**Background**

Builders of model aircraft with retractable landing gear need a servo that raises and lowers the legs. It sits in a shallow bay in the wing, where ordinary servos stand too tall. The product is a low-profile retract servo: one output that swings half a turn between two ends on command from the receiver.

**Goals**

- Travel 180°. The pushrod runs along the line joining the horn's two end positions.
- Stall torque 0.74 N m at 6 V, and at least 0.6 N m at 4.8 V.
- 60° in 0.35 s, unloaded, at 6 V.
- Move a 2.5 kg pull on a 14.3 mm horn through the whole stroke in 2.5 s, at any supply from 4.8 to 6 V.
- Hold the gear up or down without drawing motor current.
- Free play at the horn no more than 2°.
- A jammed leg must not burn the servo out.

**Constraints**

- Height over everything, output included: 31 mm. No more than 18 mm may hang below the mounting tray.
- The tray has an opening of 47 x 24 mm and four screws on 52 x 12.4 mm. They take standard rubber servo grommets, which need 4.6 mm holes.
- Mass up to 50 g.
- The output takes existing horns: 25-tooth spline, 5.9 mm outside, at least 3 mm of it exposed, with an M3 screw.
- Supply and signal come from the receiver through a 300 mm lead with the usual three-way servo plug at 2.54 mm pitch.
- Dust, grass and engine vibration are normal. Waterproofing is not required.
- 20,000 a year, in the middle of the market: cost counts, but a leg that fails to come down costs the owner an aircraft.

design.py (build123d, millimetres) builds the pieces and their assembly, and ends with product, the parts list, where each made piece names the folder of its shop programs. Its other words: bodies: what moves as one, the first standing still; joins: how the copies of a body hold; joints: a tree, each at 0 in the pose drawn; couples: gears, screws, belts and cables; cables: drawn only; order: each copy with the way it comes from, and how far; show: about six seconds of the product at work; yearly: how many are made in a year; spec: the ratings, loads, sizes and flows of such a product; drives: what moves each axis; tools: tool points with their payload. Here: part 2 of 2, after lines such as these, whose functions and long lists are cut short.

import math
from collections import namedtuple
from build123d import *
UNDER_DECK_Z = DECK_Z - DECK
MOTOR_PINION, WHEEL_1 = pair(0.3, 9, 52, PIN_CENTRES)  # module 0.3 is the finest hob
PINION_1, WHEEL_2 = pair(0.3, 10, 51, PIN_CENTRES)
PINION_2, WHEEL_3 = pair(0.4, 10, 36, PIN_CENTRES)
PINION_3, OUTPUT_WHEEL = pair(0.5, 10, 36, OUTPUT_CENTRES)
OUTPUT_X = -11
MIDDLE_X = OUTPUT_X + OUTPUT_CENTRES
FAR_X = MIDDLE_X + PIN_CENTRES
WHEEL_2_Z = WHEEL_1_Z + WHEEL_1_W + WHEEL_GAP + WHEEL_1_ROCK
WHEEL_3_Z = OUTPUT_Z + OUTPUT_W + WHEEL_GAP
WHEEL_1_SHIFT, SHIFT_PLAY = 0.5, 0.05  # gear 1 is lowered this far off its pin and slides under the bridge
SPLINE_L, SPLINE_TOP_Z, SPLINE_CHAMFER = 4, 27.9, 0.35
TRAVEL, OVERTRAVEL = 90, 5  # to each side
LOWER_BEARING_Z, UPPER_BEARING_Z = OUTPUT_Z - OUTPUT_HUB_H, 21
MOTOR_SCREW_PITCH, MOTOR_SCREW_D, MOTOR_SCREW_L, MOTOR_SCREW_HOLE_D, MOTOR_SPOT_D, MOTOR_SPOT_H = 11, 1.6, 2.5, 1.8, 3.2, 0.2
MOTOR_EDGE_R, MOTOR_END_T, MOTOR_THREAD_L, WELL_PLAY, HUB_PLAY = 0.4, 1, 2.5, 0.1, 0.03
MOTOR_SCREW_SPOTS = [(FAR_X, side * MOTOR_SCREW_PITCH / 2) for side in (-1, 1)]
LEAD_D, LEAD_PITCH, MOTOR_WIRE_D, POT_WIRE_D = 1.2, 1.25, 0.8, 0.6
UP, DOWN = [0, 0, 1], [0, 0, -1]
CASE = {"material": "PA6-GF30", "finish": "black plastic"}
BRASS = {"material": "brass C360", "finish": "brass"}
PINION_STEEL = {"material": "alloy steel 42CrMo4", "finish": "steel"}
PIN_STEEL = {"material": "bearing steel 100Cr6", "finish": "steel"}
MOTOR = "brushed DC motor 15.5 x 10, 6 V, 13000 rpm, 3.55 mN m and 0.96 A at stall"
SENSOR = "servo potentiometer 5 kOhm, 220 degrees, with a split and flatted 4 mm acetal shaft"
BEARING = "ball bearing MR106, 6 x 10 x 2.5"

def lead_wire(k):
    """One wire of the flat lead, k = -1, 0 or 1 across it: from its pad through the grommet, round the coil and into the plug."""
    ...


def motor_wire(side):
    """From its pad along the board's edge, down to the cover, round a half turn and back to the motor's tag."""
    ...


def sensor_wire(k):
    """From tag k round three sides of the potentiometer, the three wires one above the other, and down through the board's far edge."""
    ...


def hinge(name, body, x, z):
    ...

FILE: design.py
def stage(follows, drive, small, large, between):
    return {"follows": follows, "drive": drive, "ratio": -large.teeth / small.teeth, "between": between}


def put(*copies, side=UP, travel=15):
    return {"put": list(copies), "from": side, "travel": travel}


product = {
    "name": "Low-profile retract servo",
    "yearly": 20000,
    "pieces": {
        "Top case": {"folder": "top_case", **CASE},
        "Middle case": {"folder": "middle_case", **CASE},
        "Bottom cover": {"folder": "bottom_cover", **CASE},
        "Label": {"folder": "label", "material": "PET", "finish": "black plastic"},
        "Output gear": {"folder": "output_gear", **BRASS},
        "First wheel": {"folder": "first_wheel", **BRASS},
        "Second wheel": {"folder": "second_wheel", **BRASS},
        "Third wheel": {"folder": "third_wheel", **BRASS},
        "Motor pinion": {"folder": "motor_pinion", **BRASS},
        "First pinion": {"folder": "first_pinion", **PINION_STEEL},
        "Second pinion": {"folder": "second_pinion", **PINION_STEEL},
        "Third pinion": {"folder": "third_pinion", **PINION_STEEL},
        "Middle pin": {"folder": "middle_pin", **PIN_STEEL},
        "Far pin": {"folder": "far_pin", **PIN_STEEL},
        "Stop pin": {"folder": "stop_pin", **PIN_STEEL},
        "Control board": {"folder": "control_board", "material": "FR4", "finish": "green plastic"},
        "Insulating pad": {"folder": "insulating_pad", "material": "foam", "finish": "dark grey plastic"},
        "Grommet": {"folder": "grommet", "material": "rubber NBR", "finish": "black rubber"},
        "Motor": {"bought": MOTOR, "material": "steel", "finish": "zinc steel", "grams": 6,
                  "threads": [{"male": False, "d": MOTOR_SCREW_D, "pitch": 0.35, "from": [0, y, 0], "to": [0, y, -MOTOR_THREAD_L]} for _, y in MOTOR_SCREW_SPOTS]},
        "Motor rotor": {"bought": MOTOR, "material": "steel", "finish": "copper", "grams": 3},
        "Potentiometer": {"bought": SENSOR, "material": "PBT-GF30", "finish": "dark green plastic", "grams": 1},
        "Potentiometer shaft": {"bought": SENSOR, "material": "acetal (POM)", "finish": "black plastic", "grams": 0.2},
        "Bearing inner ring": {"bought": BEARING, "material": "steel", "finish": "steel", "grams": 0.2},
        "Bearing outer ring": {"bought": BEARING, "material": "steel", "finish": "steel", "grams": 0.4},
        "Case screw": {"bought": "TAPPING 2x18", "finish": "blackened steel"},
        "Sensor screw": {"bought": "TAPPING 1.7x4"},
        "Motor screw": {"bought": "precision pan-head screw M1.6x2.5 (JCIS 10-70) with locking patch", "material": "steel", "finish": "zinc steel", "grams": 0.07,
                        "threads": [{"male": True, "d": MOTOR_SCREW_D, "pitch": 0.35, "from": [0, 0, 0], "to": [0, 0, -MOTOR_SCREW_L]}]},
        "Plug": {"bought": "3-way servo plug 2.54 mm, 6 V 3 A, on a 300 mm supply and signal lead", "material": "PA6", "finish": "black plastic", "grams": 0.5},
    },
    "bodies": {
        "case": ["Middle case-1"],
        "output": ["Output gear-1", "Stop pin-1", "Bearing outer ring-1", "Bearing inner ring-2", "Potentiometer shaft-1"],
        "third gear": ["Third wheel-1", "Third pinion-1"],
        "second gear": ["Second wheel-1", "Second pinion-1"],
        "first gear": ["First wheel-1", "First pinion-1"],
        "rotor": ["Motor rotor-1", "Motor pinion-1"],
    },
    "joins": [
        ["Motor pinion-1", "Motor rotor-1", "press"],
        ["First pinion-1", "First wheel-1", "press"],
        ["Second pinion-1", "Second wheel-1", "press"],
        ["Third pinion-1", "Third wheel-1", "press"],
        ["Stop pin-1", "Output gear-1", "press"],
        ["Bearing outer ring-1", "Output gear-1", "press"],
        ["Bearing outer ring-2", "Top case-1", "press"],
        ["Middle pin-1", "Middle case-1", "press"],
        ["Far pin-1", "Middle case-1", "press"],
        ["Potentiometer-1", "Middle case-1", "press"],
        ["Label-1", "Top case-1", "glue"],
        ["Insulating pad-1", "Control board-1", "glue"],
    ],
    "joints": [
        {**hinge("output", "output", OUTPUT_X, UPPER_BEARING_Z), "range": [-TRAVEL, TRAVEL]},  # the controller's two ends; the stop pin meets its ribs 5 degrees further
        hinge("third gear", "third gear", MIDDLE_X, WHEEL_3_Z),
        hinge("second gear", "second gear", FAR_X, WHEEL_3_Z),
        hinge("first gear", "first gear", MIDDLE_X, WHEEL_2_Z),
        hinge("rotor", "rotor", FAR_X, UNDER_DECK_Z),
    ],
    "couples": [
        stage("third gear", "output", PINION_3, OUTPUT_WHEEL, ["Third pinion-1", "Output gear-1"]),
        stage("second gear", "third gear", PINION_2, WHEEL_3, ["Second pinion-1", "Third wheel-1"]),
        stage("first gear", "second gear", PINION_1, WHEEL_2, ["First pinion-1", "Second wheel-1"]),
        stage("rotor", "first gear", MOTOR_PINION, WHEEL_1, ["Motor pinion-1", "First wheel-1"]),
    ],
    # Rated is half of stall, for the 2 s of a stroke: at either end horn and rod lie in line, and the motor is off.
    "drives": [{"joint": "output", "by": ["Motor-1", "Motor rotor-1"], "rated": 0.37, "peak": 0.74, "speed": 171, "brake": False}],
    "tools": [{"on": "Output gear-1", "at": [OUTPUT_X, 0, SPLINE_TOP_Z], "payload_kg": 2.5}],
    # Supply: 4.8 to 6 V from the receiver, 0.8 A at stall, by the lead (26 AWG, 2 A) to J1: brown ground, red supply, orange signal.
    # Logic: 3.3 V, 5 mA, from the regulator U2 (250 mA) to the controller U1 and the potentiometer. U1 reads the supply through R9 and R10.
    # Motor: from the bridge Q1, Q2, Q4 and Q5 (4 A each) by two wires (28 AWG, 1.4 A) to its tags.
    # Potentiometer: 0.7 mA across its track; the middle wire returns 0.3 to 3 V to U1, over the 180 degrees.
    # There is no brake, fan or stop button: U1 switches the motor off at either end, after 0.5 s of stall, and when the pulses stop.
    "cables": [
        *[{"d": LEAD_D, "finish": f"{colour} plastic", "through": lead_wire(k)} for k, colour in ((-1, "brown"), (0, "red"), (1, "orange"))],
        *[{"d": MOTOR_WIRE_D, "finish": f"{colour} plastic", "through": motor_wire(side)} for side, colour in ((1, "red"), (-1, "black"))],
        *[{"d": POT_WIRE_D, "finish": f"{colour} plastic", "through": sensor_wire(k)} for k, colour in enumerate(("red", "yellow", "green"))],
    ],
    # Meshes and pins are greased before the top case goes on. Motor and potentiometer come with their wires, which are soldered to the board
    # while it lies beside the case. The ends of travel are learnt at the end test, through the lead of the closed servo
    "order": [
        {"put": ["Middle case-1"]},
        {"group": "motor", "steps": [{"put": ["Motor-1", "Motor rotor-1"]}, put("Motor pinion-1")]},
        put("@motor", side=DOWN),
        put("Motor screw-1", "Motor screw-2"),
        put("Potentiometer-1", "Potentiometer shaft-1", side=DOWN, travel=20),
        put("Sensor screw-1", side=DOWN),
        {"group": "first gear", "steps": [{"put": ["First wheel-1"]}, put("First pinion-1")]},
        {"put": ["@first gear"], "path": [[-WHEEL_1_SHIFT, 0, 0], [0, 0, 15]]},
        put("Middle pin-1", "Far pin-1"),
        {"group": "second gear", "steps": [{"put": ["Second wheel-1"]}, put("Second pinion-1")]},
        put("@second gear"),
        {"group": "output", "steps": [{"put": ["Output gear-1"]}, put("Stop pin-1"), put("Bearing inner ring-1", "Bearing outer ring-1", side=DOWN)]},
        put("@output"),
        {"group": "third gear", "steps": [{"put": ["Third wheel-1"]}, put("Third pinion-1", side=DOWN)]},
        put("@third gear"),
        {"group": "top", "steps": [{"put": ["Top case-1"]}, put("Bearing inner ring-2", "Bearing outer ring-2", side=DOWN)]},
        put("@top", travel=20),
        {"group": "board", "steps": [{"put": ["Control board-1"]}, put("Insulating pad-1")]},
        put("@board", side=DOWN),
        put("Grommet-1", "Plug-1", side=DOWN),  # both are on the lead
        put("Bottom cover-1", side=DOWN),
        put("Case screw-1", "Case screw-2", "Case screw-3", "Case screw-4", side=DOWN, travel=22),
        put("Label-1"),
    ],
    "show": [
        {"move": {"output": TRAVEL}, "seconds": 1},
        {"move": {"output": -TRAVEL}, "seconds": 2},
        {"move": {"output": TRAVEL}, "seconds": 2},
        {"move": {"output": 0}, "seconds": 1},
    ],
    "spec": {"grams": 45, "volts": 6, "watts": 4.2, "size": [None, None, SPLINE_TOP_Z], "mates": [["Output gear-1", "M3"]],
             "loads": [{"joint": "output", "newton_metres": 0.74}]},
}
